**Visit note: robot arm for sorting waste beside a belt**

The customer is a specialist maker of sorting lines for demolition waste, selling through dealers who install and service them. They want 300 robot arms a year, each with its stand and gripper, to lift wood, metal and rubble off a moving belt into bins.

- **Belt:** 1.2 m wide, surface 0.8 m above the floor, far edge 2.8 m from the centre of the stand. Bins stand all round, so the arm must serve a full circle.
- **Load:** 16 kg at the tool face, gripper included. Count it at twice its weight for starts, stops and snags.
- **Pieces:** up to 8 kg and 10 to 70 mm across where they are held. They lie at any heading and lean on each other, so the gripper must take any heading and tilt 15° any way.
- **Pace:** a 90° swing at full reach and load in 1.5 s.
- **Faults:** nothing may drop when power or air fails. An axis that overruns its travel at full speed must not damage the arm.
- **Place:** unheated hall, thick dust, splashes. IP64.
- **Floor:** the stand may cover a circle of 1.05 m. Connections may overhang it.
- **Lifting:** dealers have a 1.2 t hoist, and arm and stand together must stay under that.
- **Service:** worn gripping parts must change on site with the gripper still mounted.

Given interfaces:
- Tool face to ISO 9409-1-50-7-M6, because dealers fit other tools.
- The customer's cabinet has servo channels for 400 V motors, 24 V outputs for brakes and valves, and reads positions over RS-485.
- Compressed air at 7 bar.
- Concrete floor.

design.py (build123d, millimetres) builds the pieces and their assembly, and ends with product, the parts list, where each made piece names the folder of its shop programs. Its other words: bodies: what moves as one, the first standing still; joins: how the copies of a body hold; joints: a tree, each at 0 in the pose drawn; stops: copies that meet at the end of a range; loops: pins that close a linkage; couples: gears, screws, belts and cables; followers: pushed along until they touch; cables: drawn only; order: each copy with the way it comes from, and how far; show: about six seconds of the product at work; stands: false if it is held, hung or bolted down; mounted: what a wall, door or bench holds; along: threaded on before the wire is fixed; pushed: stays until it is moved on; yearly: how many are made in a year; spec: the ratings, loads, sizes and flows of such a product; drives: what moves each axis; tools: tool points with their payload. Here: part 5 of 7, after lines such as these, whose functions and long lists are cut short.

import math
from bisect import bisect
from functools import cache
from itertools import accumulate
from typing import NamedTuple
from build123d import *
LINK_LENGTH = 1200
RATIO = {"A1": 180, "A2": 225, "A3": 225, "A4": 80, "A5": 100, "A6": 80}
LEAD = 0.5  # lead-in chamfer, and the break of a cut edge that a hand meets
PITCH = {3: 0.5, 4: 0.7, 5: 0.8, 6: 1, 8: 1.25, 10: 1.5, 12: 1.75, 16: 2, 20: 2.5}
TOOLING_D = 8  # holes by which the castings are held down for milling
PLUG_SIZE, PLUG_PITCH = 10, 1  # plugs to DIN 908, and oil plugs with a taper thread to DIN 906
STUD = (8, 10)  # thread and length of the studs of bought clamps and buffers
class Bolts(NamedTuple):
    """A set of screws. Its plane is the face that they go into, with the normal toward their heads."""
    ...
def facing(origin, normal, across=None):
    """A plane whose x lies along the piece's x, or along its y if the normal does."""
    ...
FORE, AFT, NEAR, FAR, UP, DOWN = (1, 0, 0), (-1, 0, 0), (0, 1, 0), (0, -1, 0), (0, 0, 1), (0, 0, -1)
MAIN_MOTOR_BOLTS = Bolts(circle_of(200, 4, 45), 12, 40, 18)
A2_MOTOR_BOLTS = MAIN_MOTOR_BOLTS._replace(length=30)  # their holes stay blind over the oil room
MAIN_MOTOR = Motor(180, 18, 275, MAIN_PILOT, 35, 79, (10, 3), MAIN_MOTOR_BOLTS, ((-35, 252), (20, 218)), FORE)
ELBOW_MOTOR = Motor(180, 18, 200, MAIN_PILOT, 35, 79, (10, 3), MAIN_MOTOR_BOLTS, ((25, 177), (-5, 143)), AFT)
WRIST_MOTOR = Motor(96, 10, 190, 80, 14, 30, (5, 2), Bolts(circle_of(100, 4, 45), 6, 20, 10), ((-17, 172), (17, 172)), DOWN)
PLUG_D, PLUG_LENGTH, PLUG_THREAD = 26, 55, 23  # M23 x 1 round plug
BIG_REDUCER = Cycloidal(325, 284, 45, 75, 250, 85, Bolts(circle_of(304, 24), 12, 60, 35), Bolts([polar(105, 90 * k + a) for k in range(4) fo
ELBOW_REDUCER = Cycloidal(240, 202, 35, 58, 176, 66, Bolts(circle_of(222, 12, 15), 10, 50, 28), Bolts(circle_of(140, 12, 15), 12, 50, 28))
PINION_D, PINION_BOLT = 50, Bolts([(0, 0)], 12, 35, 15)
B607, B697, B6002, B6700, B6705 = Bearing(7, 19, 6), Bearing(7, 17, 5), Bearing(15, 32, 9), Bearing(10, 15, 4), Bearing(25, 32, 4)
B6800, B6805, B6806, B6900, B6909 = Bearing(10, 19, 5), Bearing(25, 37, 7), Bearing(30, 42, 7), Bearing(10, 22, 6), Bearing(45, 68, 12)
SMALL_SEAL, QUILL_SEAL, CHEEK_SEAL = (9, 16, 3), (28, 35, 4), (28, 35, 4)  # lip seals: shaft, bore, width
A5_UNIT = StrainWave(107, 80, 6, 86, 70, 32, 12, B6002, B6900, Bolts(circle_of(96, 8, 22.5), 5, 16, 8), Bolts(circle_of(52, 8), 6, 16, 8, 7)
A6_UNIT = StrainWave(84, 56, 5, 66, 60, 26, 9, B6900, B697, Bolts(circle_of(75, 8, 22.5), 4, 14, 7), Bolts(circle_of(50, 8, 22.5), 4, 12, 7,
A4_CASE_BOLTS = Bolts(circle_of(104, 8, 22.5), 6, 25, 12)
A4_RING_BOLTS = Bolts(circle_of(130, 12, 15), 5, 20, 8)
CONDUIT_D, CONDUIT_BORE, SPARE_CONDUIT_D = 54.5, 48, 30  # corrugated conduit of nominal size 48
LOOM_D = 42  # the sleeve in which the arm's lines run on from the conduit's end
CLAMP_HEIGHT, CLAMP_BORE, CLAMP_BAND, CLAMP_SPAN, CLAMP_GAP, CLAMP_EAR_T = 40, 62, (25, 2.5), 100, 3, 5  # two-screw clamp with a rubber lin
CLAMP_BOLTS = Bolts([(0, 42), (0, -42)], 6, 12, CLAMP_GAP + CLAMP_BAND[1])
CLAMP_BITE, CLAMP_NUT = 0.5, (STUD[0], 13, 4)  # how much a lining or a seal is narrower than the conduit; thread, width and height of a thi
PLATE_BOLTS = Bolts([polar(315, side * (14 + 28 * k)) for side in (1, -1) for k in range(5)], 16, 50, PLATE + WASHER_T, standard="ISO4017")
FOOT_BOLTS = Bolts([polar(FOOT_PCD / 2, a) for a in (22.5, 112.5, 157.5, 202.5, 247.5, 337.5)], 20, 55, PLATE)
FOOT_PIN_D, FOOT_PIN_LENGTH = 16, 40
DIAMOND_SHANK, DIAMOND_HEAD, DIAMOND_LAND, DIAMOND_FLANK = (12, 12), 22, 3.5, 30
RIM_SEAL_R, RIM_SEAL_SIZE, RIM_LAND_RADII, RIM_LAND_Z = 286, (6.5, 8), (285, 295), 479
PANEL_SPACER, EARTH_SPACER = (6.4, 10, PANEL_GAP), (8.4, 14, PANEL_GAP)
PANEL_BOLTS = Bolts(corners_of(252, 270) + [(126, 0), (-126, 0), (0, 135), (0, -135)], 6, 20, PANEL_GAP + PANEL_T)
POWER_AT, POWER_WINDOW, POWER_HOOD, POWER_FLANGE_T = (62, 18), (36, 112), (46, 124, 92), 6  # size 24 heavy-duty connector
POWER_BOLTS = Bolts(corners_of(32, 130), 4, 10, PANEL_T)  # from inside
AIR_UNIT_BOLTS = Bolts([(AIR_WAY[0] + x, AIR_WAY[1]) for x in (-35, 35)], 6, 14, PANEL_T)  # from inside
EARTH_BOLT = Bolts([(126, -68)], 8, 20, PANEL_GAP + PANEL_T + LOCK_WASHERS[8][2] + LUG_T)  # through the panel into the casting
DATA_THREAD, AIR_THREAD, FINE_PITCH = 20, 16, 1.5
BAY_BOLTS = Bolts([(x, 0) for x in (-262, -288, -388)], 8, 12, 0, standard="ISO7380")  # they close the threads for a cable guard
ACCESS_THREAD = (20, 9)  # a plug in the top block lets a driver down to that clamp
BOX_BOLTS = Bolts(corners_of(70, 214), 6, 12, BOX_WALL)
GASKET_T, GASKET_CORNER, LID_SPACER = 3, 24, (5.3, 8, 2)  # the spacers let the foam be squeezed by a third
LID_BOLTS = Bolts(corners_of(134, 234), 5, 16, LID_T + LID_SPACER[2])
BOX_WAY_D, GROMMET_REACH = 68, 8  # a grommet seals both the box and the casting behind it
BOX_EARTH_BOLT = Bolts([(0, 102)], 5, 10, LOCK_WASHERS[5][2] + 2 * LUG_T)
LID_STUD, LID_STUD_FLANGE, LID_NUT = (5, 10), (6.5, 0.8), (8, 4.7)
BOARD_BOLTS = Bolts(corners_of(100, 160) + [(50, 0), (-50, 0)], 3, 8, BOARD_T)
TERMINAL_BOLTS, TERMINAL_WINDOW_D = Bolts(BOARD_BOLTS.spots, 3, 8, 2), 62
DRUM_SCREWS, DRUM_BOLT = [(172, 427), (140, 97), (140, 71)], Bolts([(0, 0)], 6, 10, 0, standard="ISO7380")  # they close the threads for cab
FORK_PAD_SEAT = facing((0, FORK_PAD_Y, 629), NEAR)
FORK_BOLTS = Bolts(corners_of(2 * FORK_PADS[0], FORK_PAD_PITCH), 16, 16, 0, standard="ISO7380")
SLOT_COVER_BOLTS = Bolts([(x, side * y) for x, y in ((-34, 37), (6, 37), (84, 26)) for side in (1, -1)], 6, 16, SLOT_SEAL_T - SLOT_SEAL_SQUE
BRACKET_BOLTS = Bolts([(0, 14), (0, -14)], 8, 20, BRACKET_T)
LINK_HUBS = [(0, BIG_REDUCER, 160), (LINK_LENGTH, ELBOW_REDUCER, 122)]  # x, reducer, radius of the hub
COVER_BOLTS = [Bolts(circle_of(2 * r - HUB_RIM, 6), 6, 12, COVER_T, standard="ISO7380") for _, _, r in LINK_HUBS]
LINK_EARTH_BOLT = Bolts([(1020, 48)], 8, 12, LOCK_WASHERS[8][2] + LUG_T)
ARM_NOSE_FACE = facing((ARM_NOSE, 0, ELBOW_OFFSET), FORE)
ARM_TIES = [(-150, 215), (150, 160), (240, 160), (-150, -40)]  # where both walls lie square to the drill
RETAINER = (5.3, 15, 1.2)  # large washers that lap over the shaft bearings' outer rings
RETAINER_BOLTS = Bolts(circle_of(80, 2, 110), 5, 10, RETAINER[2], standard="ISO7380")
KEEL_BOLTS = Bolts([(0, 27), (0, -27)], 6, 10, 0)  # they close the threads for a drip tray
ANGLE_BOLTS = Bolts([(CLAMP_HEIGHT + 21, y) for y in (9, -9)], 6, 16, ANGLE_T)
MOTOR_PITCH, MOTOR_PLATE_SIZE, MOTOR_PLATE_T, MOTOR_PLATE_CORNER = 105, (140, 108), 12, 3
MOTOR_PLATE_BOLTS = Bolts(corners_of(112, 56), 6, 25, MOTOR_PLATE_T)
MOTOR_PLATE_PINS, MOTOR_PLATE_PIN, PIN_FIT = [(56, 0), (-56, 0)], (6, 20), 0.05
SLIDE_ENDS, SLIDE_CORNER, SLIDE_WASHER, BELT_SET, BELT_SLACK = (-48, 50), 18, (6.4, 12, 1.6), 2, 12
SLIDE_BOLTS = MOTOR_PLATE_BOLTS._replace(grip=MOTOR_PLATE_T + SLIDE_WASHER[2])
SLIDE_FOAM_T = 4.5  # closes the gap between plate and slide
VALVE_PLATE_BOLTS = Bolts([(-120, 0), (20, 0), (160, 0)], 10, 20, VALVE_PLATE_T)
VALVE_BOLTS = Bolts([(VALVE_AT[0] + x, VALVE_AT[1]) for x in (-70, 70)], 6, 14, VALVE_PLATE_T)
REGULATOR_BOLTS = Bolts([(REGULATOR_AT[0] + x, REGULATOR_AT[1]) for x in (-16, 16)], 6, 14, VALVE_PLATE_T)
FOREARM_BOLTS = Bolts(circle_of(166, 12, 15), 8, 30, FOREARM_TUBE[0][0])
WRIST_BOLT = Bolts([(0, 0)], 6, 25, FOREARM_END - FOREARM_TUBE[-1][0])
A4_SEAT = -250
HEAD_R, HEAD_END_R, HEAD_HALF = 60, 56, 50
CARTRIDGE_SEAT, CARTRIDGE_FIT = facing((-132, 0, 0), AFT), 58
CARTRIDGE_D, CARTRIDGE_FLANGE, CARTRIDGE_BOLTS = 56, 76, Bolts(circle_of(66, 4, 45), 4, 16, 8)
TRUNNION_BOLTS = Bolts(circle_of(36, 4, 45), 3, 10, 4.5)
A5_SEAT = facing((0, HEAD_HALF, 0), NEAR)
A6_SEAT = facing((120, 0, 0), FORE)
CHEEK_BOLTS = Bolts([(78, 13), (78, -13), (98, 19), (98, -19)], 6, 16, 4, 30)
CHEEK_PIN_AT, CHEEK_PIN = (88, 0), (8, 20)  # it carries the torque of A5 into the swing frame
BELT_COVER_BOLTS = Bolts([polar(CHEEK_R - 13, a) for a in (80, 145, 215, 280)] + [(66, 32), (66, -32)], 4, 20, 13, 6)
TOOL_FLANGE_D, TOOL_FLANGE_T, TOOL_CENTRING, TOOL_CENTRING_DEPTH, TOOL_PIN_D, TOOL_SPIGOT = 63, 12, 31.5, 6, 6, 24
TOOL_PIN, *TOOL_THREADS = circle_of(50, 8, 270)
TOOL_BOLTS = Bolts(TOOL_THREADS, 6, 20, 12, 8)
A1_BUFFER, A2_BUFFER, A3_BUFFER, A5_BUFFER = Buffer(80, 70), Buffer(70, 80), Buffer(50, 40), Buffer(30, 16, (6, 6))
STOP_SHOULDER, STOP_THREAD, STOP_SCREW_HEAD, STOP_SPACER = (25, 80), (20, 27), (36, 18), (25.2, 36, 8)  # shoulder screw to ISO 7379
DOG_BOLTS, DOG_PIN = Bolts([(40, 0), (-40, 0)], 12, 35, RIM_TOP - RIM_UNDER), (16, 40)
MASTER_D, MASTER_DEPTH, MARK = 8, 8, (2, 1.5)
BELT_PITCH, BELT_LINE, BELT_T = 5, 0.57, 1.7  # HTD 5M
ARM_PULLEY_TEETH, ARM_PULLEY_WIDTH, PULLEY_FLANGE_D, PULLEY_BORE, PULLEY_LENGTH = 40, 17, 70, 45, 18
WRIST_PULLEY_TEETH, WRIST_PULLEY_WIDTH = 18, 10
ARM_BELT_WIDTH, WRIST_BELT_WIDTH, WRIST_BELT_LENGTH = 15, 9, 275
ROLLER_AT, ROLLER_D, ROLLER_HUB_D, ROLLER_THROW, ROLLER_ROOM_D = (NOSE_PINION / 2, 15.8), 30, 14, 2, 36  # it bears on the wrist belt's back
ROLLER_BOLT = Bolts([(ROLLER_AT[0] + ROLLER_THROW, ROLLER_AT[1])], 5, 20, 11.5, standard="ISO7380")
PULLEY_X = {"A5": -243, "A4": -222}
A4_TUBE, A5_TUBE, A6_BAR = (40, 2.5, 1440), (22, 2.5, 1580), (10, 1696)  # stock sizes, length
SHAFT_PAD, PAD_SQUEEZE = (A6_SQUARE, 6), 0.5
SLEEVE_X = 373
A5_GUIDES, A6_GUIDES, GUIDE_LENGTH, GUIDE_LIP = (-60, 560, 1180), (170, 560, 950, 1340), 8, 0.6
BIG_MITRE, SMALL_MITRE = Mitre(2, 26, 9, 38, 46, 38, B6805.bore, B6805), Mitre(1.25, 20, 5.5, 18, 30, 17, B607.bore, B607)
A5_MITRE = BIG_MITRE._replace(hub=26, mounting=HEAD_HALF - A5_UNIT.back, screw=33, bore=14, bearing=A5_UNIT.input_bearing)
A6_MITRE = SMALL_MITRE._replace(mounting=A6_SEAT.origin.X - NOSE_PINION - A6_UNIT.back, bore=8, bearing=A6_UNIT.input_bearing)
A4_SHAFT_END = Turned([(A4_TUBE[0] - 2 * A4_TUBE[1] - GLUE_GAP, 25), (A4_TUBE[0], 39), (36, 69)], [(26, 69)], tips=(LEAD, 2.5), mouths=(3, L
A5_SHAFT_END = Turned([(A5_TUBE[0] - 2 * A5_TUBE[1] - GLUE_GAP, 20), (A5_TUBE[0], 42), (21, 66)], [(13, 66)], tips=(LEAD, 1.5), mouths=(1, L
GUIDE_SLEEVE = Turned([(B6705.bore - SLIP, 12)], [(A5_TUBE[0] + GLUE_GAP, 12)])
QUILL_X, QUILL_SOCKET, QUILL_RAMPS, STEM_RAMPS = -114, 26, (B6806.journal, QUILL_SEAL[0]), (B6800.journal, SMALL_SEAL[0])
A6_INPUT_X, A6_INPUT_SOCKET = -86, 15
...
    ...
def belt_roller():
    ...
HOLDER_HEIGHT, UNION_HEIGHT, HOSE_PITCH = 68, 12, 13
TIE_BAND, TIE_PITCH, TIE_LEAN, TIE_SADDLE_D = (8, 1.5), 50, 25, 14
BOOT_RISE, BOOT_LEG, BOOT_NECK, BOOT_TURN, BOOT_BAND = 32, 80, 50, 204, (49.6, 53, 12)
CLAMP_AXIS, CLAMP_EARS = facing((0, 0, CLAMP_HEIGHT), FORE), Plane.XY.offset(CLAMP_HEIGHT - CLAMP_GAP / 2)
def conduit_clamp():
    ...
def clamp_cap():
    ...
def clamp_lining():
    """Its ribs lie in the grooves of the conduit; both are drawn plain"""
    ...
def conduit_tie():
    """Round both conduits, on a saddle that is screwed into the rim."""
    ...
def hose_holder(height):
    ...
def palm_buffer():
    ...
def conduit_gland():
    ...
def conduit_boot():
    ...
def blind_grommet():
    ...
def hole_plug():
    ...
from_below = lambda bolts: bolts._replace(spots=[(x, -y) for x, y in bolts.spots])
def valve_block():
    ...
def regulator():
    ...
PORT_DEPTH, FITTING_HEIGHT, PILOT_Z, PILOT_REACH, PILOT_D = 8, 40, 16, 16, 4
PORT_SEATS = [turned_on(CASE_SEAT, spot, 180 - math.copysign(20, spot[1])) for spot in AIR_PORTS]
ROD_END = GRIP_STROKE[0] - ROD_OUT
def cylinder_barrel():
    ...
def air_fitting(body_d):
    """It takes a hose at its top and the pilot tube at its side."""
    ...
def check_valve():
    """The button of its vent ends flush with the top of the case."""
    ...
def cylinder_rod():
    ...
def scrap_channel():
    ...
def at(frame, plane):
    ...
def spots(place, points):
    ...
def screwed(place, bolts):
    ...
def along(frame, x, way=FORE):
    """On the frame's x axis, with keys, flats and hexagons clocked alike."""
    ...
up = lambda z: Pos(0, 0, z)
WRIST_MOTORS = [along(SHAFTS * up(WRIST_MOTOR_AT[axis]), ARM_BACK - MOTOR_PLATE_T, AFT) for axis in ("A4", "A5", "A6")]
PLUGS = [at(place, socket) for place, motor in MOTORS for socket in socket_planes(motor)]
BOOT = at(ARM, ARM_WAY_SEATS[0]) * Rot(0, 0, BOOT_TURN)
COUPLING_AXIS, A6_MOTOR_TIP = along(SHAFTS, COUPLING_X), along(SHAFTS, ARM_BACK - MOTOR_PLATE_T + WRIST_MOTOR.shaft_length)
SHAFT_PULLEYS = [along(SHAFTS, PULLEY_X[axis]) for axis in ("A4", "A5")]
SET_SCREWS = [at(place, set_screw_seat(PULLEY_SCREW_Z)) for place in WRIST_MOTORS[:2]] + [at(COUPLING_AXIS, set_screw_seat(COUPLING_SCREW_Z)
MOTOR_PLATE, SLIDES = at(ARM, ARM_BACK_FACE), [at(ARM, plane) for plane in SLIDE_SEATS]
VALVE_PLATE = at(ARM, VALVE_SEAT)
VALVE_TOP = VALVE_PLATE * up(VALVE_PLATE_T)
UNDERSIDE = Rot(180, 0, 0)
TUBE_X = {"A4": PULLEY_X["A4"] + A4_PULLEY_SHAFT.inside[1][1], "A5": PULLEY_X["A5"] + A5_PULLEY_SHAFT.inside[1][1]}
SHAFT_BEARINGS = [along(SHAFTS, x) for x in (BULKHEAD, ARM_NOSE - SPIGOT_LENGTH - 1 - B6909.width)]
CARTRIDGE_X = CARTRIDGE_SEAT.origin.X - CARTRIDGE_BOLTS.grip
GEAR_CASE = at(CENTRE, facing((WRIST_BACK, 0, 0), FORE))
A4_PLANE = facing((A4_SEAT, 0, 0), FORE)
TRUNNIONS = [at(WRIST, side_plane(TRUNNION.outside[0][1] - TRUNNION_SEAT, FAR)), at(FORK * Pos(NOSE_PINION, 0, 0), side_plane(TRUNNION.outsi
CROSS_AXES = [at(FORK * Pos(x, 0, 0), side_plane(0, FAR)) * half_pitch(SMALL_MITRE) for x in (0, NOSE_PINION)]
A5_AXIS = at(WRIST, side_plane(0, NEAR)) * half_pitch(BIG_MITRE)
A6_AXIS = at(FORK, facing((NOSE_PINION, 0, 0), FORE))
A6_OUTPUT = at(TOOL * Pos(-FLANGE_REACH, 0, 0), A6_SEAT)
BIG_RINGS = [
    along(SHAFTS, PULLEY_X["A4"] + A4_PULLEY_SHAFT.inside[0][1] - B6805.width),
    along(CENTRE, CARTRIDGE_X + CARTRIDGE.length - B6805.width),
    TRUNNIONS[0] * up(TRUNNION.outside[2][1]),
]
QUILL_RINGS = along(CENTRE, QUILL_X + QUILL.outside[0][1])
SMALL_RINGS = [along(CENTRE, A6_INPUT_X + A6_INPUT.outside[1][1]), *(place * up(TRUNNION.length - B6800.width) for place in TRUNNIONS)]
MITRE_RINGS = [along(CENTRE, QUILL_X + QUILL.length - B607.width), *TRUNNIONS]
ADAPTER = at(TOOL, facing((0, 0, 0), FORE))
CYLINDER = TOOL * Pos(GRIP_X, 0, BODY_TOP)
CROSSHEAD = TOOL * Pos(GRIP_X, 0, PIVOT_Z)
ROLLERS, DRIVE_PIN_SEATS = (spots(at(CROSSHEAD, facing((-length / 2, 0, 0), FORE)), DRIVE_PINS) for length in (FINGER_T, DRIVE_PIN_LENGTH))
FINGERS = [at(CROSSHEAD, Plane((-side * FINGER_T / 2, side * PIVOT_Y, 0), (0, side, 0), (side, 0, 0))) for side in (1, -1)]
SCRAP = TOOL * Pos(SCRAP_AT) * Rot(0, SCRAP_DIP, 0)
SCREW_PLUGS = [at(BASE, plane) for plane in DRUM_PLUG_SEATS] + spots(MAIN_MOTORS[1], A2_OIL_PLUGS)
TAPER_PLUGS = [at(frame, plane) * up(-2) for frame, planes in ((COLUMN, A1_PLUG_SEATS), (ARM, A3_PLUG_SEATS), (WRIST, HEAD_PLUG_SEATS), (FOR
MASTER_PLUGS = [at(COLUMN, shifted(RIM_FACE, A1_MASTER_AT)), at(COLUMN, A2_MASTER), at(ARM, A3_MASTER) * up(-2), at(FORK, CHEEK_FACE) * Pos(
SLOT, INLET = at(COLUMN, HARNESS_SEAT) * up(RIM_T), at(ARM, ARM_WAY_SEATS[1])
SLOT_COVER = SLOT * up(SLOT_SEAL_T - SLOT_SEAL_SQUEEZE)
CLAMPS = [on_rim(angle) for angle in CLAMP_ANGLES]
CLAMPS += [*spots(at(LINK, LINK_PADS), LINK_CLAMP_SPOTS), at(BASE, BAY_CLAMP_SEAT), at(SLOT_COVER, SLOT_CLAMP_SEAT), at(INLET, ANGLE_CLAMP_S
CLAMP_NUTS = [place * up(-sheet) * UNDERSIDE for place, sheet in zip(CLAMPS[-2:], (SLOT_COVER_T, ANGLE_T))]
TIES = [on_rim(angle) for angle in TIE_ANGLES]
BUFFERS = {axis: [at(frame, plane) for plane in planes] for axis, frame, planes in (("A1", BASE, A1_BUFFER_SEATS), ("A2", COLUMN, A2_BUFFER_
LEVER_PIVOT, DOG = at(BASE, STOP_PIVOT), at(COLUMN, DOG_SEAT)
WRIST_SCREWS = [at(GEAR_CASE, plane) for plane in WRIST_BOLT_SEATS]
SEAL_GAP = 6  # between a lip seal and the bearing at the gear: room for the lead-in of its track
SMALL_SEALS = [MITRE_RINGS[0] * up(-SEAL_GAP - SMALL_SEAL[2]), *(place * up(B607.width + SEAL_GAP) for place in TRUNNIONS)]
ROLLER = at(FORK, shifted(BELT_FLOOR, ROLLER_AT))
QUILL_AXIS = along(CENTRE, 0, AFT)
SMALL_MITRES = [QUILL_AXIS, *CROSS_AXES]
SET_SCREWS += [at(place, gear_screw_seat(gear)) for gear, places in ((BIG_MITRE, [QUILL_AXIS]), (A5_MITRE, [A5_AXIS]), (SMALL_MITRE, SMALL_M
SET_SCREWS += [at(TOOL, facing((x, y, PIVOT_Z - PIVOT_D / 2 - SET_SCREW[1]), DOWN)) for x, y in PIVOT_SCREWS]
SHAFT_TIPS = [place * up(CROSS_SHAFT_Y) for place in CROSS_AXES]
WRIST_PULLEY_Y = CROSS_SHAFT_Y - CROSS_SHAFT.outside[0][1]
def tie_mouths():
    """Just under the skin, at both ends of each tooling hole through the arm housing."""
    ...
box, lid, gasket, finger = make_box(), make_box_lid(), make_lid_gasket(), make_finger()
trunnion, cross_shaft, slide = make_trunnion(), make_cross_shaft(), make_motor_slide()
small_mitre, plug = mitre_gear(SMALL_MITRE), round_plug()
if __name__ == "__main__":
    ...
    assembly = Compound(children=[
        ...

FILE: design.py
        *[place * motor_brake(WRIST_MOTOR) for place in WRIST_MOTORS],  # Wrist motor brake
        *[place * motor_resolver(WRIST_MOTOR) for place in WRIST_MOTORS],  # Wrist motor resolver
        *[place * motor_cap(WRIST_MOTOR) for place in WRIST_MOTORS],  # Wrist motor cap
        *[piece for place in WRIST_MOTORS for piece in screwed(place, WRIST_MOTOR.bolts)],  # Wrist motor screw
        *[place * plug for place in PLUGS],  # Motor plug
        COLUMN * make_column(),  # Column-1
        *screwed(at(COLUMN, FORK_PAD_SEAT), FORK_BOLTS),  # Pad screw
        at(COLUMN, BRACKET_SEAT) * make_conduit_bracket(),  # Conduit bracket-1
        *screwed(at(COLUMN, BRACKET_SEAT), BRACKET_BOLTS),  # Bracket screw
        *[place * conduit_clamp() for place in CLAMPS],  # Conduit clamp
        *[place * clamp_lining() for place in CLAMPS],  # Clamp lining
        *[place * clamp_cap() for place in CLAMPS],  # Clamp cap
        *[piece for place in CLAMPS for piece in screwed(at(place, CLAMP_EARS), CLAMP_BOLTS)],  # Clamp screw
        *[place * nut(*CLAMP_NUT) for place in CLAMP_NUTS],  # Clamp nut
        *[place * conduit_tie() for place in TIES],  # Conduit tie
        SLOT * make_slot_seal(),  # Slot seal-1
        SLOT_COVER * make_slot_cover(),  # Slot cover-1
        *screwed(SLOT, SLOT_COVER_BOLTS),  # Slot cover screw
        DOG * make_stop_dog(),  # Stop dog-1
        DOG * up(RIM_T - DOG_PIN[1]) * dowel(*DOG_PIN),  # Dog pin-1
        *screwed(DOG, DOG_BOLTS),  # Dog screw
        *[place * buffer(A2_BUFFER) for place in BUFFERS["A2"]],  # A2 buffer
        LINK * make_link_arm(),  # Link arm-1
        at(LINK, hub_back(0)) * make_shoulder_cover(),  # Shoulder cover-1
        at(LINK, hub_back(LINK_LENGTH)) * make_elbow_cover(),  # Elbow cover-1
        *[piece for hub, bolts in zip(LINK_HUBS, COVER_BOLTS) for piece in screwed(at(LINK, hub_back(hub[0])), bolts)],  # Cover screw
        ARM * make_arm_housing(),  # Arm housing-1
        *[place * buffer(A3_BUFFER) for place in BUFFERS["A3"]],  # A3 buffer
        BOOT * conduit_boot(),  # Conduit boot-1
        at(BOOT, facing((BOOT_LEG - BOOT_BAND[2] - 4, 0, BOOT_RISE), FORE)) * sleeve(*BOOT_BAND),  # Boot band-1
        INLET * conduit_gland(),  # Conduit gland-1
        INLET * make_clamp_angle(),  # Clamp angle-1
        *screwed(INLET, ANGLE_BOLTS),  # Angle screw
        *screwed(at(ARM, KEEL_FACE), KEEL_BOLTS),  # Keel screw
        SHAFT_BEARINGS[0] * up(B6909.width + 1) * make_shaft_guard(),  # Shaft guard-1

        at(ARM, BELT_EYE_SEAT) * blind_grommet(),  # Blind grommet-1
        *[place * hole_plug() for place in tie_mouths()],  # Hole plug
        MOTOR_PLATE * make_motor_plate(),  # Motor plate-1
        *screwed(MOTOR_PLATE, MOTOR_PLATE_BOLTS),  # Motor plate screw
        *[spot * dowel(*MOTOR_PLATE_PIN) for spot in spots(MOTOR_PLATE * up(-MOTOR_PLATE_PIN[1] / 2), MOTOR_PLATE_PINS)],  # Motor plate pin
        *[MOTOR_PLATE * Rot(0, 0, turn) * foam_strip() for turn in (0, 180)],  # Foam strip
        *[place * slide for place in SLIDES],  # Motor slide
        *[spot * sleeve(*SLIDE_WASHER) for place in SLIDES for spot in spots(place * up(MOTOR_PLATE_T), SLIDE_BOLTS.spots)],  # Slide washer
        *[piece for place in SLIDES for piece in screwed(place, SLIDE_BOLTS)],  # Slide screw
        VALVE_PLATE * make_valve_plate(),  # Valve plate-1
        *screwed(VALVE_PLATE, VALVE_PLATE_BOLTS),  # Valve plate screw
        VALVE_TOP * valve_block(),  # Valve block-1
        VALVE_TOP * regulator(),  # Regulator-1
        *[piece for bolts in (VALVE_BOLTS, REGULATOR_BOLTS) for piece in screwed(VALVE_TOP * UNDERSIDE, from_below(bolts))],  # Valve screw
        at(ARM, HOLDER_SEAT) * hose_holder(HOLDER_HEIGHT),  # Hose holder-1
        at(ARM, ARM_NOSE_FACE) * make_forearm(),  # Forearm-1
        *screwed(at(ARM, ARM_NOSE_FACE), FOREARM_BOLTS),  # Forearm screw
        WRIST_MOTORS[0] * motor_pulley("A4"),  # A4 motor pulley-1
        WRIST_MOTORS[1] * motor_pulley("A5"),  # A5 motor pulley-1
        COUPLING_AXIS * make_coupling(),  # Coupling-1
        *[place * set_screw() for place in SET_SCREWS],  # Set screw
        *[along(SHAFTS * Rot(turn, 0, 0), PULLEY_X[axis] + 1) * arm_belt() for axis, turn in (("A4", 0), ("A5", 180))],  # Arm belt
        *[place * shaft_pulley() for place in SHAFT_PULLEYS],  # Shaft pulley
        SHAFT_PULLEYS[0] * make_a4_pulley_shaft(),  # A4 pulley shaft-1
        along(SHAFTS, TUBE_X["A4"]) * make_a4_tube(),  # A4 tube-1
        along(SHAFTS, TUBE_X["A4"] + A4_TUBE[2] - A4_SHAFT_END.outside[0][1]) * make_a4_shaft_end(),  # A4 shaft end-1
        along(SHAFTS, SLEEVE_X) * make_journal_sleeve(),  # Journal sleeve-1
        *[place * inner_ring(B6909) for place in SHAFT_BEARINGS],  # Shaft bearing inner ring
        *[place * outer_ring(B6909) for place in SHAFT_BEARINGS],  # Shaft bearing outer ring
        *[spot * sleeve(*RETAINER) for plane, bolts in RETAINERS for spot in spots(at(ARM, plane), bolts.spots)],  # Retainer
        *[piece for plane, bolts in RETAINERS for piece in screwed(at(ARM, plane), bolts)],  # Retainer screw
        SHAFT_PULLEYS[1] * make_a5_pulley_shaft(),  # A5 pulley shaft-1
        along(SHAFTS, TUBE_X["A5"]) * make_a5_tube(),  # A5 tube-1
        along(SHAFTS, TUBE_X["A5"] + A5_TUBE[2] - A5_SHAFT_END.outside[0][1]) * make_a5_shaft_end(),  # A5 shaft end-1
        *[along(SHAFTS, x) * make_a5_guide() for x in A5_GUIDES],  # A5 guide
        *[along(SHAFTS, x - GUIDE_SLEEVE.length / 2) * make_guide_sleeve() for x in A5_GUIDES],  # Guide sleeve
        *[along(SHAFTS, x - B6705.width / 2) * inner_ring(B6705) for x in A5_GUIDES],  # A5 guide inner ring
        *[along(SHAFTS, x - B6705.width / 2) * outer_ring(B6705) for x in A5_GUIDES],  # A5 guide outer ring
        A6_MOTOR_TIP * sleeve(0, *SHAFT_PAD),  # Shaft pad-1
        A6_MOTOR_TIP * up(SHAFT_PAD[1] - PAD_SQUEEZE) * make_a6_shaft(),  # A6 shaft-1
        *[along(SHAFTS, x) * make_a6_guide() for x in A6_GUIDES],  # A6 guide
        *[along(SHAFTS, x - B6700.width / 2) * inner_ring(B6700) for x in A6_GUIDES],  # A6 guide inner ring
        *[along(SHAFTS, x - B6700.width / 2) * outer_ring(B6700) for x in A6_GUIDES],  # A6 guide outer ring
        GEAR_CASE * make_gear_housing(),  # Gear housing-1
        *[piece for place in WRIST_SCREWS for piece in screwed(place, WRIST_BOLT)],  # Wrist screw
        at(GEAR_CASE, UNION_SEAT) * hose_holder(UNION_HEIGHT),  # Hose union-1
        at(CENTRE, A4_PLANE) * a4_case(),  # A4 reducer case-1
        at(WRIST, A4_PLANE) * a4_output(),  # A4 reducer output-1
        along(CENTRE, A4_SEAT) * a4_wave_generator(),  # A4 wave generator-1
        *screwed(at(GEAR_CASE, A4_CASE_SEAT), A4_CASE_BOLTS),  # A4 case screw
        *screwed(at(WRIST, WRIST_BACK_FACE), A4_RING_BOLTS),  # A4 ring screw
        WRIST * make_wrist_housing(),  # Wrist housing-1
        *[place * buffer(A5_BUFFER) for place in BUFFERS["A5"]],  # A5 buffer
        at(WRIST, facing((CARTRIDGE_X, 0, 0), FORE)) * make_cartridge(),  # Cartridge-1
        *screwed(at(WRIST, CARTRIDGE_SEAT), CARTRIDGE_BOLTS),  # Cartridge screw
        along(CENTRE, QUILL_X) * make_quill(),  # Quill-1
        along(CENTRE, A6_INPUT_X) * make_a6_input_shaft(),  # A6 input shaft-1
        *[place * inner_ring(B6805) for place in BIG_RINGS],  # Big inner ring
        *[place * outer_ring(B6805) for place in BIG_RINGS],  # Big outer ring
        QUILL_RINGS * inner_ring(B6806),  # Quill inner ring-1
        QUILL_RINGS * outer_ring(B6806),  # Quill outer ring-1
        *[place * inner_ring(B6800) for place in SMALL_RINGS],  # Small inner ring
        *[place * outer_ring(B6800) for place in SMALL_RINGS],  # Small outer ring
        *[place * inner_ring(B607) for place in MITRE_RINGS],  # Mitre inner ring
        *[place * outer_ring(B607) for place in MITRE_RINGS],  # Mitre outer ring
        BIG_RINGS[1] * up(-SEAL_GAP - QUILL_SEAL[2]) * lip_seal(QUILL_SEAL),  # Quill seal-1
        *[place * lip_seal(SMALL_SEAL) for place in SMALL_SEALS],  # Small seal
        TRUNNIONS[0] * up(TRUNNION.outside[2][1] - CHEEK_SEAL[2] - LEAD) * lip_seal(CHEEK_SEAL),  # Cheek seal-1
        QUILL_AXIS * mitre_gear(BIG_MITRE),  # Big mitre gear-1
        A5_AXIS * mitre_gear(A5_MITRE),  # A5 mitre gear-1
        *[place * small_mitre for place in SMALL_MITRES],  # Small mitre gear
        A6_AXIS * mitre_gear(A6_MITRE),  # A6 mitre gear-1
        at(WRIST, A5_SEAT) * wave_case(A5_UNIT),  # A5 reducer case-1
        at(FORK, A5_SEAT) * wave_output(A5_UNIT),  # A5 reducer output-1
        A5_AXIS * up(HEAD_HALF) * wave_generator(A5_UNIT, A5_MITRE),  # A5 wave generator-1
        at(WRIST, A5_SEAT) * up(-A5_UNIT.back) * unit_bearing(A5_UNIT.input_bearing),  # A5 input bearing-1
        at(FORK, A5_SEAT) * up(cup_floor(A5_UNIT)) * unit_bearing(A5_UNIT.pilot_bearing),  # A5 pilot bearing-1
        *screwed(at(WRIST, A5_SEAT), A5_UNIT.case_bolts),  # A5 case screw
        *screwed(at(FORK, A5_OUTPUT), A5_UNIT.output_bolts),  # A5 output screw
        *[place * trunnion for place in TRUNNIONS],  # Trunnion
        *[piece for place in TRUNNIONS for piece in screwed(place * up(TRUNNION.outside[0][1]), TRUNNION_BOLTS)],  # Trunnion screw
        *[place * UNDERSIDE * cross_shaft for place in SHAFT_TIPS],  # Cross shaft
        *[place * up(WRIST_PULLEY_Y) * wrist_pulley() for place in CROSS_AXES],  # Wrist pulley
        *[place * up(PULLEY_PINCH) * sleeve(*BELT_WASHER) for place in SHAFT_TIPS],  # Belt washer
        *[piece for place in SHAFT_TIPS for piece in screwed(place, PULLEY_BOLT)],  # Pulley screw
        at(FORK, side_plane(-WRIST_PULLEY_Y - WRIST_PULLEY_FLANGE - 0.5, FAR)) * wrist_belt(),  # Wrist belt-1
        ROLLER * roller_hub(),  # Roller hub-1
        ROLLER * belt_roller(),  # Belt roller-1
        *screwed(at(FORK, BELT_FLOOR), ROLLER_BOLT),  # Roller screw
        FORK * make_swing_frame(),  # Swing frame-1
        at(FORK, CHEEK_SEAT) * Pos(*CHEEK_PIN_AT, -CHEEK_PIN[1] / 2) * dowel(*CHEEK_PIN),  # Cheek pin-1
        FORK * make_drive_cheek(),  # Drive cheek-1
        *screwed(at(FORK, CHEEK_SEAT), CHEEK_BOLTS),  # Cheek screw
        at(FORK, CHEEK_FACE) * make_belt_cover(),  # Belt cover-1
        *screwed(at(FORK, CHEEK_FACE), BELT_COVER_BOLTS),  # Belt cover screw
        at(FORK, A6_SEAT) * wave_case(A6_UNIT),  # A6 reducer case-1
        A6_OUTPUT * wave_output(A6_UNIT),  # A6 reducer output-1
        at(FORK, A6_SEAT) * wave_generator(A6_UNIT, A6_MITRE),  # A6 wave generator-1
        at(FORK, A6_SEAT) * up(-A6_UNIT.back) * unit_bearing(A6_UNIT.input_bearing),  # A6 input bearing-1
        A6_OUTPUT * up(cup_floor(A6_UNIT)) * unit_bearing(A6_UNIT.pilot_bearing),  # A6 pilot bearing-1
        *screwed(at(FORK, A6_SEAT), A6_UNIT.case_bolts),  # A6 case screw
        ADAPTER * up(-TOOL_FLANGE.length) * make_tool_flange(),  # Tool flange-1
        *screwed(A6_OUTPUT * up(A6_UNIT.face), A6_UNIT.output_bolts),  # A6 output screw
        *[place * screw_plug() for place in SCREW_PLUGS],  # Screw plug
        *[place * taper_plug() for place in TAPER_PLUGS],  # Taper plug
        *[place * hole_plug() for place in MASTER_PLUGS],  # Mastering plug
        ADAPTER * Pos(*TOOL_PIN, -8) * dowel(TOOL_PIN_D, 20),  # Tool pin-1
        ADAPTER * make_gripper_adapter(),  # Gripper adapter-1
        *screwed(ADAPTER, TOOL_BOLTS),  # Adapter screw
        TOOL * make_gripper_body(),  # Gripper body-1
        CYLINDER * up(-GUIDE_BUSH.length) * make_guide_bush(),  # Guide bush-1
        at(TOOL, NIPPLE_SEAT) * grease_nipple(),  # Grease nipple-1
        *screwed(at(ADAPTER, ADAPTER_EDGE), BODY_BOLTS),  # Body screw
        CYLINDER * cylinder_barrel(),  # Cylinder barrel-1
        CYLINDER * cylinder_rod(),  # Cylinder rod-1
        at(CYLINDER, PORT_SEATS[0]) * check_valve(),  # Check valve-1
        at(CYLINDER, PORT_SEATS[1]) * air_fitting(15),  # Branch fitting-1
        *screwed(CYLINDER, CYLINDER_BOLTS),  # Cylinder screw
        CROSSHEAD * up(-CROSSHEAD_UNDER) * make_crosshead(),  # Crosshead-1
        *[place * dowel(DRIVE_PIN_D, DRIVE_PIN_LENGTH) for place in DRIVE_PIN_SEATS],  # Drive pin
        *[place * sleeve(*DRIVE_BUSH) for place in ROLLERS],  # Drive bush
        *[place * sleeve(*DRIVE_ROLLER) for place in ROLLERS],  # Drive roller
        *[place * finger for place in FINGERS],  # Finger
        *[spot * pull_dowel(PIVOT_D, PIVOT_LENGTH) for spot in spots(at(TOOL, BODY_FRONT) * up(-PIVOT_LENGTH - 1), PIVOTS)],  # Pivot pin
        CYLINDER * make_gripper_case(),  # Gripper case-1
        *[spot * plain(CASE_SLEEVE) for spot in spots(at(CYLINDER, CASE_SEAT), CYLINDER_BOLTS.spots)],  # Case sleeve
        at(TOOL, PALM_SEAT) * palm_buffer(),  # Palm buffer-1
        SCRAP * scrap_channel(),  # Scrap channel-1
    ])


# ================================================================ product
def point(place, xyz=(0, 0, 0)):
    return [round(v, 2) for v in (place * Pos(*xyz)).position]


def way(place, direction=UP):
    return [round(v, 5) for v in (place * Pos(*direction)).position - place.position]


def copies(name, *numbers):
    return [f"{name}-{k}" for k in numbers]


def several(name, count, batch=0):
    return copies(name, *range(batch * count + 1, (batch + 1) * count + 1))


SCREWS = {
    "Plate bolt": PLATE_BOLTS, "Foot screw": FOOT_BOLTS, "Panel screw": PANEL_BOLTS, "Connector screw": POWER_BOLTS, "Earth screw": EARTH_BOLT, "Link earth screw": LINK_EARTH_BOLT,
    "Box screw": BOX_BOLTS, "Board screw": BOARD_BOLTS, "Terminal screw": TERMINAL_BOLTS, "Lid screw": LID_BOLTS, "Bonding screw": BOX_EARTH_BOLT, "Bay screw": BAY_BOLTS, "Air unit screw": AIR_UNIT_BOLTS,
    "Main case screw": BIG_REDUCER.case_bolts, "Main output screw": BIG_REDUCER.output_bolts, "A3 case screw": ELBOW_REDUCER.case_bolts, "A3 output screw": ELBOW_REDUCER.output_bolts,
    "Input gear screw": PINION_BOLT, "Main motor screw": MAIN_MOTOR_BOLTS, "A2 motor screw": A2_MOTOR_BOLTS, "Wrist motor screw": WRIST_MOTOR.bolts, "Pad screw": FORK_BOLTS, "Bracket screw": BRACKET_BOLTS,
    "Dog screw": DOG_BOLTS, "Slot cover screw": SLOT_COVER_BOLTS, "Cover screw": COVER_BOLTS[0], "Motor plate screw": MOTOR_PLATE_BOLTS, "Slide screw": SLIDE_BOLTS,
    "Valve plate screw": VALVE_PLATE_BOLTS, "Valve screw": VALVE_BOLTS, "Forearm screw": FOREARM_BOLTS, "Wrist screw": WRIST_BOLT, "Retainer screw": RETAINER_BOLTS, "Pulley screw": PULLEY_BOLT,
    "A4 case screw": A4_CASE_BOLTS, "A4 ring screw": A4_RING_BOLTS, "Cartridge screw": CARTRIDGE_BOLTS, "A5 case screw": A5_UNIT.case_bolts, "A5 output screw": A5_UNIT.output_bolts,
    "Trunnion screw": TRUNNION_BOLTS, "Cheek screw": CHEEK_BOLTS, "Belt cover screw": BELT_COVER_BOLTS, "A6 case screw": A6_UNIT.case_bolts, "A6 output screw": A6_UNIT.output_bolts,
    "Adapter screw": TOOL_BOLTS, "Body screw": BODY_BOLTS, "Cylinder screw": CYLINDER_BOLTS, "Roller screw": ROLLER_BOLT,
    "Drum screw": DRUM_BOLT, "Clamp screw": CLAMP_BOLTS, "Angle screw": ANGLE_BOLTS, "Keel screw": KEEL_BOLTS,
}


def screws(name, *joints):
    return [copy for joint in joints or (0,) for copy in several(name, len(SCREWS[name].spots), joint)]


WHITE, BLACK, GREY = "#f2f2ee paint", "#141416 paint", "#7f868a paint"
IRON, CAST_ALLOY, ALLOY, MILD, S355, C45 = "ductile iron", "aluminium A356", "aluminium 6061-T6", "mild steel S235", "structural steel S355", "steel C45"
TOUGH, NBR = "alloy steel 42CrMo4", "rubber NBR"
MADE = {
    "Floor ring": (MILD, WHITE), "Pedestal shell": (MILD, WHITE), "Top ring": (MILD, WHITE), "Base plate": (MILD, WHITE),
    "Base": (IRON, BLACK), "Connector panel": (MILD, BLACK), "Box": (CAST_ALLOY, BLACK), "Box lid": ("aluminium 5052-H32", BLACK), "Lid gasket": ("foam", "black rubber"), "Resolver board": ("FR4", "green plastic"),
    "Column": (IRON, WHITE), "Conduit bracket": (MILD, WHITE), "Link arm": (IRON, WHITE), "Shoulder cover": ("aluminium 5052-H32", WHITE), "Elbow cover": ("aluminium 5052-H32", WHITE),
    "Stop lever": (TOUGH, "blackened steel"), "Stop dog": (TOUGH, "blackened steel"), "Slot cover": ("aluminium 5052-H32", WHITE), "Slot seal": (NBR, "black rubber"),
    "Arm housing": (CAST_ALLOY, WHITE), "Motor plate": (ALLOY, WHITE), "Motor slide": (ALLOY, WHITE), "Valve plate": ("aluminium 5052-H32", GREY), "Forearm": (CAST_ALLOY, WHITE),
    "Coupling": (C45, "steel"), "A4 pulley shaft": (S355, "steel"), "A4 tube": (S355, "steel"), "A4 shaft end": (S355, "steel"), "Journal sleeve": (C45, "steel"),
    "A5 pulley shaft": (S355, "steel"), "A5 tube": (S355, "steel"), "A5 shaft end": (S355, "steel"), "Guide sleeve": (C45, "steel"), "A5 guide": (NBR, "black rubber"),
    "A6 shaft": (C45, "steel"), "A6 guide": (NBR, "black rubber"),
    "Gear housing": (ALLOY, WHITE), "Wrist housing": (CAST_ALLOY, WHITE), "Cartridge": (C45, "steel"), "Quill": (C45, "steel"), "A6 input shaft": (C45, "steel"),
    "Trunnion": (C45, "steel"), "Cross shaft": (C45, "steel"), "Swing frame": (CAST_ALLOY, WHITE), "Drive cheek": (CAST_ALLOY, WHITE), "Belt cover": (ALLOY, WHITE),
    "Tool flange": (C45, "blackened steel"), "Panel gasket": ("foam", "black rubber"), "Shaft guard": (ALLOY, "aluminium"), "Clamp angle": (MILD, WHITE), "Guide bush": ("phosphor bronze", "bronze"),
    "Gripper adapter": (ALLOY, BLACK), "Gripper body": (ALLOY, BLACK), "Crosshead": (C45, "blackened steel"), "Finger": ("wear steel 450 HB", "blackened steel"), "Gripper case": ("ABS", "#8a8d88 plastic"),
}


def bought(name, grams, finish="steel", material="steel", threads=None, **more):
    return {"bought": name, "grams": grams, "finish": finish, "material": material, **({"threads": threads} if threads else {}), **more}


def motor_pieces(name, motor, sold_as, grams):
    shares = {"stator": 0.58, "rotor": 0.22, "brake": 0.11, "resolver": 0.02, "cap": 0.07}
    threads = {"cap": socket_threads(motor), "rotor": female(PINION_BOLT, shaft_tip(motor)) if motor.bolts is MAIN_MOTOR_BOLTS else None}
    return {f"{name} {part}": bought(sold_as, round(grams * share), BLACK if part in ("stator", "cap") else "steel", threads=threads.get(part)) for part, share in shares.items()}


def oil_tight_motor_pieces(name, motor, sold_as, grams, seal_grams=15):
    sold_as += ", oil-tight drive end"
    return motor_pieces(name, motor, sold_as, grams) | {f"{name} seal": bought(sold_as, seal_grams, "black rubber", "FKM rubber")}


def bearing_pieces(name, number, size, grams, seals="2RS"):
    sold_as = f"ball bearing {number}-{seals} C3, {size.bore} x {size.outside} x {size.width}"
    return {f"{name} inner ring": bought(sold_as, round(0.4 * grams, 1)), f"{name} outer ring": bought(sold_as, round(0.6 * grams, 1))}


def buffer_piece(size, grams):
    return bought(f"polyurethane buffer {size.d} x {size.height} with M{size.stud[0]} stud", grams, "black rubber", "polyurethane rubber", male(*size.stud))


def seal_piece(size, grams):
    return bought("radial lip seal {} x {} x {}, rubber-covered".format(*size), grams, **RUBBER)


def mitre_piece(gear, grams):
    return bought(f"hardened and ground mitre gear, module {gear.module}, {gear.teeth} teeth, bore {gear.bore} with flat", grams, threads=set_screw_thread(gear_screw_seat(gear)))


output_threads = lambda unit: female(unit.output_bolts, Plane.XY.offset(unit.face))
set_screw_thread = lambda plane: female(Bolts([(0, 0)], SET_SCREW[0], 0, 0), plane, SET_SCREW[1])
MAIN_UNIT = f"cycloidal reducer, size 500, ratio {RATIO['A1']} or {RATIO['A2']}: 4900 N m rated, 12250 N m to start and stop; tilting moment 11000 N m, 22000 N m in an emergency stop"
ELBOW_UNIT = f"cycloidal reducer, size 160, ratio {RATIO['A3']}, 1600 N m"
WAVE_UNITS = {axis: f"strain wave gear unit, size {size}, ratio {RATIO[axis]}, with crossed-roller bearing and {shaft} input shaft on two ball bearings" for axis, size, shaft in (("A4", 32, "hollow"), ("A5", 25, "solid"), ("A6", 17, "solid"))}
AIR_CYLINDER = f"compact pneumatic cylinder ISO 21287, bore {CYLINDER_BORE}, stroke {GRIP_STROKE[1] - GRIP_STROKE[0]}, female rod thread M{ROD_THREAD[0]} x {ROD_THREAD[1]} deep, both ports in the end cap, 6 bar"
TENSIONER = f"belt tension roller {ROLLER_D} x {WRIST_PULLEY_WIDTH} on a sealed ball bearing, with eccentric hub"
RUBBER, NYLON = dict(finish="black rubber", material=NBR), dict(finish="black plastic", material="PA6")
PIECES = {name: {"folder": name.lower().replace(" ", "_"), "material": material, "finish": finish} for name, (material, finish) in MADE.items()}
PIECES |= {name: {"bought": f"{bolts.standard} M{bolts.size}x{bolts.length}"} for name, bolts in SCREWS.items()}
PIECES |= oil_tight_motor_pieces("Main motor", MAIN_MOTOR, "AC servo motor 400 V 4.9 kW 3000 rpm, 27 N m at standstill, with 24 V brake, resolver and thermal protector", 27000)
PIECES |= oil_tight_motor_pieces("Elbow motor", ELBOW_MOTOR, "AC servo motor 400 V 2.8 kW 3000 rpm, 13 N m at standstill, with 24 V brake, resolver and thermal protector", 18000)
PIECES |= motor_pieces("Wrist motor", WRIST_MOTOR, "AC servo motor 400 V 0.8 kW 3500 rpm, 2.8 N m at standstill, with 24 V brake, resolver and thermal protector", 4600)

for row in (("Shaft bearing", 6909, B6909, 130, "2RZ"), ("Big", 6805, B6805, 22), ("Quill", 6806, B6806, 26), ("Small", 6800, B6800, 5), ("Mitre", 607, B607, 8), ("A5 guide", 6705, B6705, 7), ("A6 guide", 6700, B6700, 2)):
    PIECES |= bearing_pieces(*row)
PIECES |= {
    "Pad screw": bought("button head screw M16 x 16", 55, WHITE, threads=male(16, FORK_BOLTS.length)),
    "Plate washer": {"bought": "ISO7089 M16"},
    "Foot pin": {"bought": f"ISO2338 {FOOT_PIN_D}x{FOOT_PIN_LENGTH}"},
    "Diamond pin": bought(f"diamond locating pin DIN 6321 C {FOOT_PIN_D} x {DIAMOND_HEAD}, hardened", 32, "steel", "steel"),
    "Tool pin": {"bought": f"ISO2338 {TOOL_PIN_D}x20"},
    "Drive pin": bought(f"hardened and ground dowel pin ISO 8734, {DRIVE_PIN_D} x {DRIVE_PIN_LENGTH}, 60 HRC", 11),
    "Drive bush": bought("steel-backed PTFE plain bearing ISO 3547, {} x {} x {}".format(DRIVE_PIN_D, *DRIVE_BUSH[1:]), 2.4),
    "Drive roller": bought("hardened and ground inner ring IR {} x {} x {}, 60 HRC".format(*DRIVE_ROLLER), 7),
    "Grease nipple": bought(f"flush grease nipple DIN 3405, M{NIPPLE_THREAD.size}", 2, "zinc steel", threads=male(NIPPLE_THREAD.size, NIPPLE_THREAD.length)),
    "Cheek pin": {"bought": "ISO2338 {}x{}".format(*CHEEK_PIN)},
    "Dog pin": {"bought": "ISO2338 {}x{}".format(*DOG_PIN)},
    "Motor plate pin": {"bought": "ISO2338 {}x{}".format(*MOTOR_PLATE_PIN)},
    "Slide washer": {"bought": f"ISO7089 M{SLIDE_BOLTS.size}"},
    "Stop screw": bought("shoulder screw ISO 7379, {} x {}, M{}, class 12.9".format(*STOP_SHOULDER, STOP_THREAD[0]), 500, "blackened steel", threads=male(*STOP_THREAD)),
    "Stop spacer": bought("spacer ring {} x {} x {}".format(*STOP_SPACER), 32, "blackened steel"),
    "Foam strip": bought(f"self-adhesive closed-cell foam strip {MOTOR_PLATE_T} x {SLIDE_FOAM_T}, {MOTOR_PLATE_SIZE[0]} long", 1, "black rubber", "foam"),
    "Pivot pin": bought(f"hardened pull-out dowel pin ISO 8735, {PIVOT_D} x {PIVOT_LENGTH}", 48),
    "Retainer": bought("large washer ISO 7093 M5", 1.5),
    "Belt washer": bought("fender washer {} x {} x {}".format(*BELT_WASHER), 7),
    "Lid spacer": bought("spacer sleeve {} x {} x {}".format(*LID_SPACER), 0.5),
    "Panel spacer": bought("spacer sleeve {} x {} x {}".format(*PANEL_SPACER), 1.5),
    "Earth spacer": bought("spacer sleeve {} x {} x {}".format(*EARTH_SPACER), 3),
    "Lock washer": bought("toothed lock washer DIN 6798 M8, drawn flat", 0.8),
    "Earth lug": bought("ring lug M8 for 16 mm2", 8, "copper", "copper"),
    "Bonding washer": bought("toothed lock washer DIN 6798 M5, drawn flat", 0.3),
    "Bonding lug": bought("ring lug M5 for 6 mm2", 2, "copper", "copper"),
    "Lid stud": bought("weld stud ISO 13918 PT, M{} x {}".format(*LID_STUD), 0.6, "aluminium", "aluminium", [{"male": True, "d": LID_STUD[0], "pitch": PITCH[LID_STUD[0]], "from": [0, 0, LID_STUD_FLANGE[1]], "to": [0, 0, LID_STUD[1]]}]),
    "Lid nut": {"bought": f"ISO4032 M{LID_STUD[0]}"},
    "Set screw": {"bought": "ISO4026 M{}x{}".format(*SET_SCREW)},
    "Case sleeve": bought("flanged and knurled compression limiter M{}, {} x {}".format(CYLINDER_BOLTS.size, *CASE_SLEEVE.outside[0]), 2),
    "Screw plug": bought("screw plug DIN 908 M10 x 1 with sealing ring", 8, threads=male(PLUG_SIZE, 8, PLUG_PITCH)),
    "Taper plug": bought("taper plug DIN 906 M10 x 1", 4, threads=male(PLUG_SIZE, 8, PLUG_PITCH)),
    "Floor plug": bought("sintered drain and breather plug M10 x 1", 4, "bronze", "bronze", male(PLUG_SIZE, 8, PLUG_PITCH)),
    "Access plug": bought(f"blanking plug M{ACCESS_THREAD[0]} x {FINE_PITCH} with sealing ring", 5, threads=male(*ACCESS_THREAD, FINE_PITCH), **NYLON),
    "Rim seal": bought(f"V-ring seal, narrow section, for a {2 * RIM_SEAL_R} shaft", 75, **RUBBER),
    "Hole plug": bought(f"ribbed sealing plug {TOOLING_D}", 0.3, "white rubber", "silicone"),
    "Mastering plug": bought(f"ribbed sealing plug {MASTER_D}", 0.3, "white rubber", "silicone"),
    "Drain nipple": bought("screw-in hose nipple M10 x 1", 25, threads=male(PLUG_SIZE, 12, PLUG_PITCH)),
    "Drain valve": bought("bulkhead oil drain valve M16 x 1.5 with cap", 70, threads=male(AIR_THREAD, 12, FINE_PITCH)),
    "Signal grommet": bought(f"split multi-hole grommet {BOX_WAY_D} for eight leads of 4 to 8", 65, **RUBBER),
    "Power grommet": bought(f"split multi-hole grommet {BOX_WAY_D} for eight leads of 4 to 22", 50, **RUBBER),
    "Power connector": bought("modular heavy-duty connector size 24, 690 V 40 A, 30 poles and earth, housing with gasket, and hood", 900, GREY, "aluminium", female(POWER_BOLTS, flipped(Plane.XY), POWER_FLANGE_T)),
    "Data connector": bought("round bulkhead connector M20 with sealing ring, 17 poles, with plug: 24 V supply inlet and data", 120, BLACK, "zinc", male(DATA_THREAD, 12, FINE_PITCH)),
    "Air unit": bought("air service unit in a gasketed housing, with coupling, shut-off valve and filter, 10 bar", 1200, BLACK, "aluminium", female(from_below(AIR_UNIT_BOLTS), flipped(Plane.XY))),
    "Terminal block": bought("terminal block 690 V 40 A, 36 poles", 350, "grey plastic", "PA6"),
    "Motor plug": bought("keyed round plug M23", 95, "zinc steel", "zinc", [{"male": False, "d": PLUG_THREAD, "pitch": 1, "from": [0, 0, 0], "to": [0, 0, 12]}]),
    "Main reducer case": bought(MAIN_UNIT, 20500, BLACK),
    "A1 reducer output": bought(MAIN_UNIT, 30000, threads=output_threads(BIG_REDUCER)),
    "A2 reducer output": bought(MAIN_UNIT, 30000, threads=output_threads(BIG_REDUCER)),
    "Main bearing": bought(MAIN_UNIT, 2400),
    "Main shaft seal": bought(MAIN_UNIT, 150, "black rubber"),
    "A1 input gear": bought(MAIN_UNIT, 1600),
    "A2 input gear": bought(MAIN_UNIT, 1150),
    "A3 reducer case": bought(ELBOW_UNIT, 7000, BLACK),
    "A3 reducer output": bought(ELBOW_UNIT, 9500, threads=output_threads(ELBOW_REDUCER)),
    "A3 bearing": bought(ELBOW_UNIT, 850),
    "A3 shaft seal": bought(ELBOW_UNIT, 60, "black rubber"),
    "A3 input gear": bought(ELBOW_UNIT, 2000),
    "Main reducer O-ring": {"bought": f"ORING {BIG_REDUCER.pilot - 5}x3", **RUBBER},
    "A3 reducer O-ring": {"bought": f"ORING {ELBOW_REDUCER.pilot - 5}x3", **RUBBER},
    "Motor O-ring": {"bought": f"ORING {MOTOR_RING_BORE}x3", **RUBBER},
    "A4 reducer case": bought(WAVE_UNITS["A4"], 1700, threads=female(A4_CASE_BOLTS, facing((0, 0, 0), DOWN))),
    "A4 reducer output": bought(WAVE_UNITS["A4"], 1500),
    "A4 wave generator": bought(WAVE_UNITS["A4"], 700),
    "A5 reducer case": bought(WAVE_UNITS["A5"], 700),
    "A5 reducer output": bought(WAVE_UNITS["A5"], 450, threads=output_threads(A5_UNIT)),
    "A5 wave generator": bought(WAVE_UNITS["A5"], 350),
    "A5 input bearing": bought(WAVE_UNITS["A5"], 30),
    "A5 pilot bearing": bought(WAVE_UNITS["A5"], 10),
    "A6 reducer case": bought(WAVE_UNITS["A6"], 320),
    "A6 reducer output": bought(WAVE_UNITS["A6"], 260, threads=output_threads(A6_UNIT)),
    "A6 wave generator": bought(WAVE_UNITS["A6"], 100),
    "A6 input bearing": bought(WAVE_UNITS["A6"], 10),
    "A6 pilot bearing": bought(WAVE_UNITS["A6"], 5),
    "Quill seal": seal_piece(QUILL_SEAL, 3),
    "Small seal": seal_piece(SMALL_SEAL, 1),
    "Cheek seal": seal_piece(CHEEK_SEAL, 3),
    "Big mitre gear": mitre_piece(BIG_MITRE, 170),
    "A5 mitre gear": mitre_piece(A5_MITRE, 150),
    "Small mitre gear": mitre_piece(SMALL_MITRE, 35),
    "A6 mitre gear": mitre_piece(A6_MITRE, 22),
    "A4 motor pulley": bought(f"timing pulley HTD {ARM_PULLEY_TEETH}-5M-15, long hub", 170, "aluminium", "aluminium", set_screw_thread(set_screw_seat(PULLEY_SCREW_Z))),
    "A5 motor pulley": bought(f"timing pulley HTD {ARM_PULLEY_TEETH}-5M-15", 150, "aluminium", "aluminium", set_screw_thread(set_screw_seat(PULLEY_SCREW_Z))),
    "Shaft pulley": bought(f"timing pulley HTD {ARM_PULLEY_TEETH}-5M-15, bore {PULLEY_BORE} with flat", 190, threads=set_screw_thread(PULLEY_SCREW_SEAT)),
    "Roller hub": bought(TENSIONER, 12),
    "Belt roller": bought(TENSIONER, 25),
    "Wrist pulley": bought(f"timing pulley HTD {WRIST_PULLEY_TEETH}-5M-9", 50),
    "Arm belt": bought(f"timing belt HTD {2 * MOTOR_PITCH + ARM_PULLEY_TEETH * BELT_PITCH}-5M-{ARM_BELT_WIDTH}", 24, **RUBBER),
    "Wrist belt": bought(f"timing belt HTD {WRIST_BELT_LENGTH}-5M-{WRIST_BELT_WIDTH}", 10, **RUBBER),
    "A1 buffer": buffer_piece(A1_BUFFER, 370),
    "A2 buffer": buffer_piece(A2_BUFFER, 320),
    "A3 buffer": buffer_piece(A3_BUFFER, 90),
    "A5 buffer": buffer_piece(A5_BUFFER, 20),
    "Shaft pad": bought("rubber pad {} x {}".format(*SHAFT_PAD), 0.3, **RUBBER),
    "Palm buffer": bought("rubber buffer {} x {} with M8 stud".format(*PALM_BUFFER), 16, threads=male(*STUD), **RUBBER),
    "Conduit clamp": bought(f"saddle of a two-screw conduit clamp, size {CONDUIT_BORE}, with M8 stud", 100, "zinc steel", threads=male(*STUD) + female(CLAMP_BOLTS, CLAMP_EARS, CLAMP_EAR_T)),
    "Clamp cap": bought(f"cap of a two-screw conduit clamp, size {CONDUIT_BORE}", 62, "zinc steel"),
    "Clamp lining": bought(f"slit ribbed lining for corrugated conduit, size {CONDUIT_BORE}", 24, **RUBBER),
    "Clamp nut": {"bought": f"ISO4035 M{CLAMP_NUT[0]}"},
    "Conduit tie": bought(f"cable tie {TIE_BAND[0]} x 300 on a saddle with M8 stud", 9, threads=male(*STUD), **NYLON),
    "Hose holder": bought("twin hose holder 8 mm on a post with M8 stud", 35, threads=male(*STUD), **NYLON),
    "Hose union": bought("twin push-in hose union 8 mm with M8 stud", 25, threads=male(*STUD), **NYLON),
    "Conduit boot": bought(f"angled conduit boot, size {LOOM_D}", 160, **RUBBER),
    "Boot band": bought(f"hose clip {BOOT_NECK}, band {BOOT_BAND[2]}", 25),
    "Conduit gland": bought(f"conduit grommet, size {CONDUIT_BORE}", 24, **RUBBER),
    "Blind grommet": bought("blind grommet 32", 14, **RUBBER),
    "Valve block": bought("valve terminal, three bistable 5/2 valves 24 V 2 W, 8 bar", 1100, "#555b60 paint", "aluminium", female(from_below(VALVE_BOLTS), flipped(Plane.XY))),
    "Regulator": bought("pressure regulator with gauge, 6 bar", 380, "#33363a paint", "aluminium", female(from_below(REGULATOR_BOLTS), flipped(Plane.XY))),
    "Cylinder barrel": bought(AIR_CYLINDER, 1000, "aluminium", "aluminium", [thread | {"d": PORT_THREAD, "pitch": PORT_PITCH} for thread in female(Bolts(AIR_PORTS, 10, 0, 0), CASE_SEAT, PORT_DEPTH + 2)]),
    "Check valve": bought(f"pilot-operated check valve G1/8 for {HOSE_D} mm hose, pilot {PILOT_D}, with hand-operated vent", 40, threads=male(PORT_THREAD, PORT_DEPTH, PORT_PITCH)),
    "Branch fitting": bought(f"push-in branch fitting G1/8 for {HOSE_D} and {PILOT_D} mm hose", 18, threads=male(PORT_THREAD, PORT_DEPTH, PORT_PITCH)),
    "Cylinder rod": bought(AIR_CYLINDER, 330, threads=female(Bolts([(0, 0)], ROD_THREAD[0], 0, 0), facing((0, 0, ROD_END), DOWN), ROD_THREAD[1])),
    "Scrap channel": bought("scrap aluminium channel from the belt", 640, "aluminium", "aluminium", prop=True),
}


def motor(name, k):
    return [f"{name} {part}-{k}" for part in ("stator", "brake", "resolver", "cap", "seal") if f"{name} {part}" in PIECES]


def reducer(k):
    """The fixed parts of the A1 or the A2 reducer."""
    return [f"Main reducer case-{k}", *several("Main bearing", 2, k - 1), f"Main shaft seal-{k}"]


def clamps(*numbers):
    return [copy for k in numbers for copy in (f"Conduit clamp-{k}", f"Clamp lining-{k}", f"Clamp cap-{k}", *screws("Clamp screw", k - 1))]


def wave_unit(axis):
    return [f"{axis} {part}-1" for part in ("reducer case", "reducer output", "wave generator", "input bearing", "pilot bearing")]


ELBOW_CASE = ["A3 reducer case-1", *several("A3 bearing", 2), "A3 shaft seal-1"]
HOLE_PLUGS, WRIST_SCREW_SET = several("Hole plug", 2 * len(ARM_TIES)), screws("Wrist screw", *range(len(WRIST_SCREWS)))
guides = lambda axis, part="": several(f"{axis} guide {part}".strip(), len({"A5": A5_GUIDES, "A6": A6_GUIDES}[axis]))
GUIDE_SLEEVES = several("Guide sleeve", len(A5_GUIDES))
BODIES = {
    "base": ["Base-1"],
    "stop lever": ["Stop lever-1"],
    "column": ["Column-1", "A1 reducer output-1", *screws("Main output screw"), *motor("Main motor", 1), *motor("Main motor", 2), *screws("Main motor screw"), *screws("A2 motor screw"), *several("Motor O-ring", 2), *several("Motor plug", 4),
               *reducer(2), "Main reducer O-ring-2", *screws("Main case screw", 1), *screws("Pad screw"), "Conduit bracket-1", *screws("Bracket screw"), *clamps(1, 2, 3, 7), "Clamp nut-1", *several("Conduit tie", len(TIES)),
               "Slot seal-1", "Slot cover-1", *screws("Slot cover screw"), "Stop dog-1", "Dog pin-1", *screws("Dog screw"), *several("A2 buffer", 2), *copies("Screw plug", 3, 4), *several("Taper plug", 2), *several("Mastering plug", 2)],
    "link": ["Link arm-1", "A2 reducer output-1", *screws("Main output screw", 1), "A3 reducer output-1", *screws("A3 output screw"), "Shoulder cover-1", "Elbow cover-1", *screws("Cover screw", 0, 1),
             *clamps(4, 5), *copies("Taper plug", 10, 11), "Earth lug-2", "Lock washer-2", *screws("Link earth screw")],
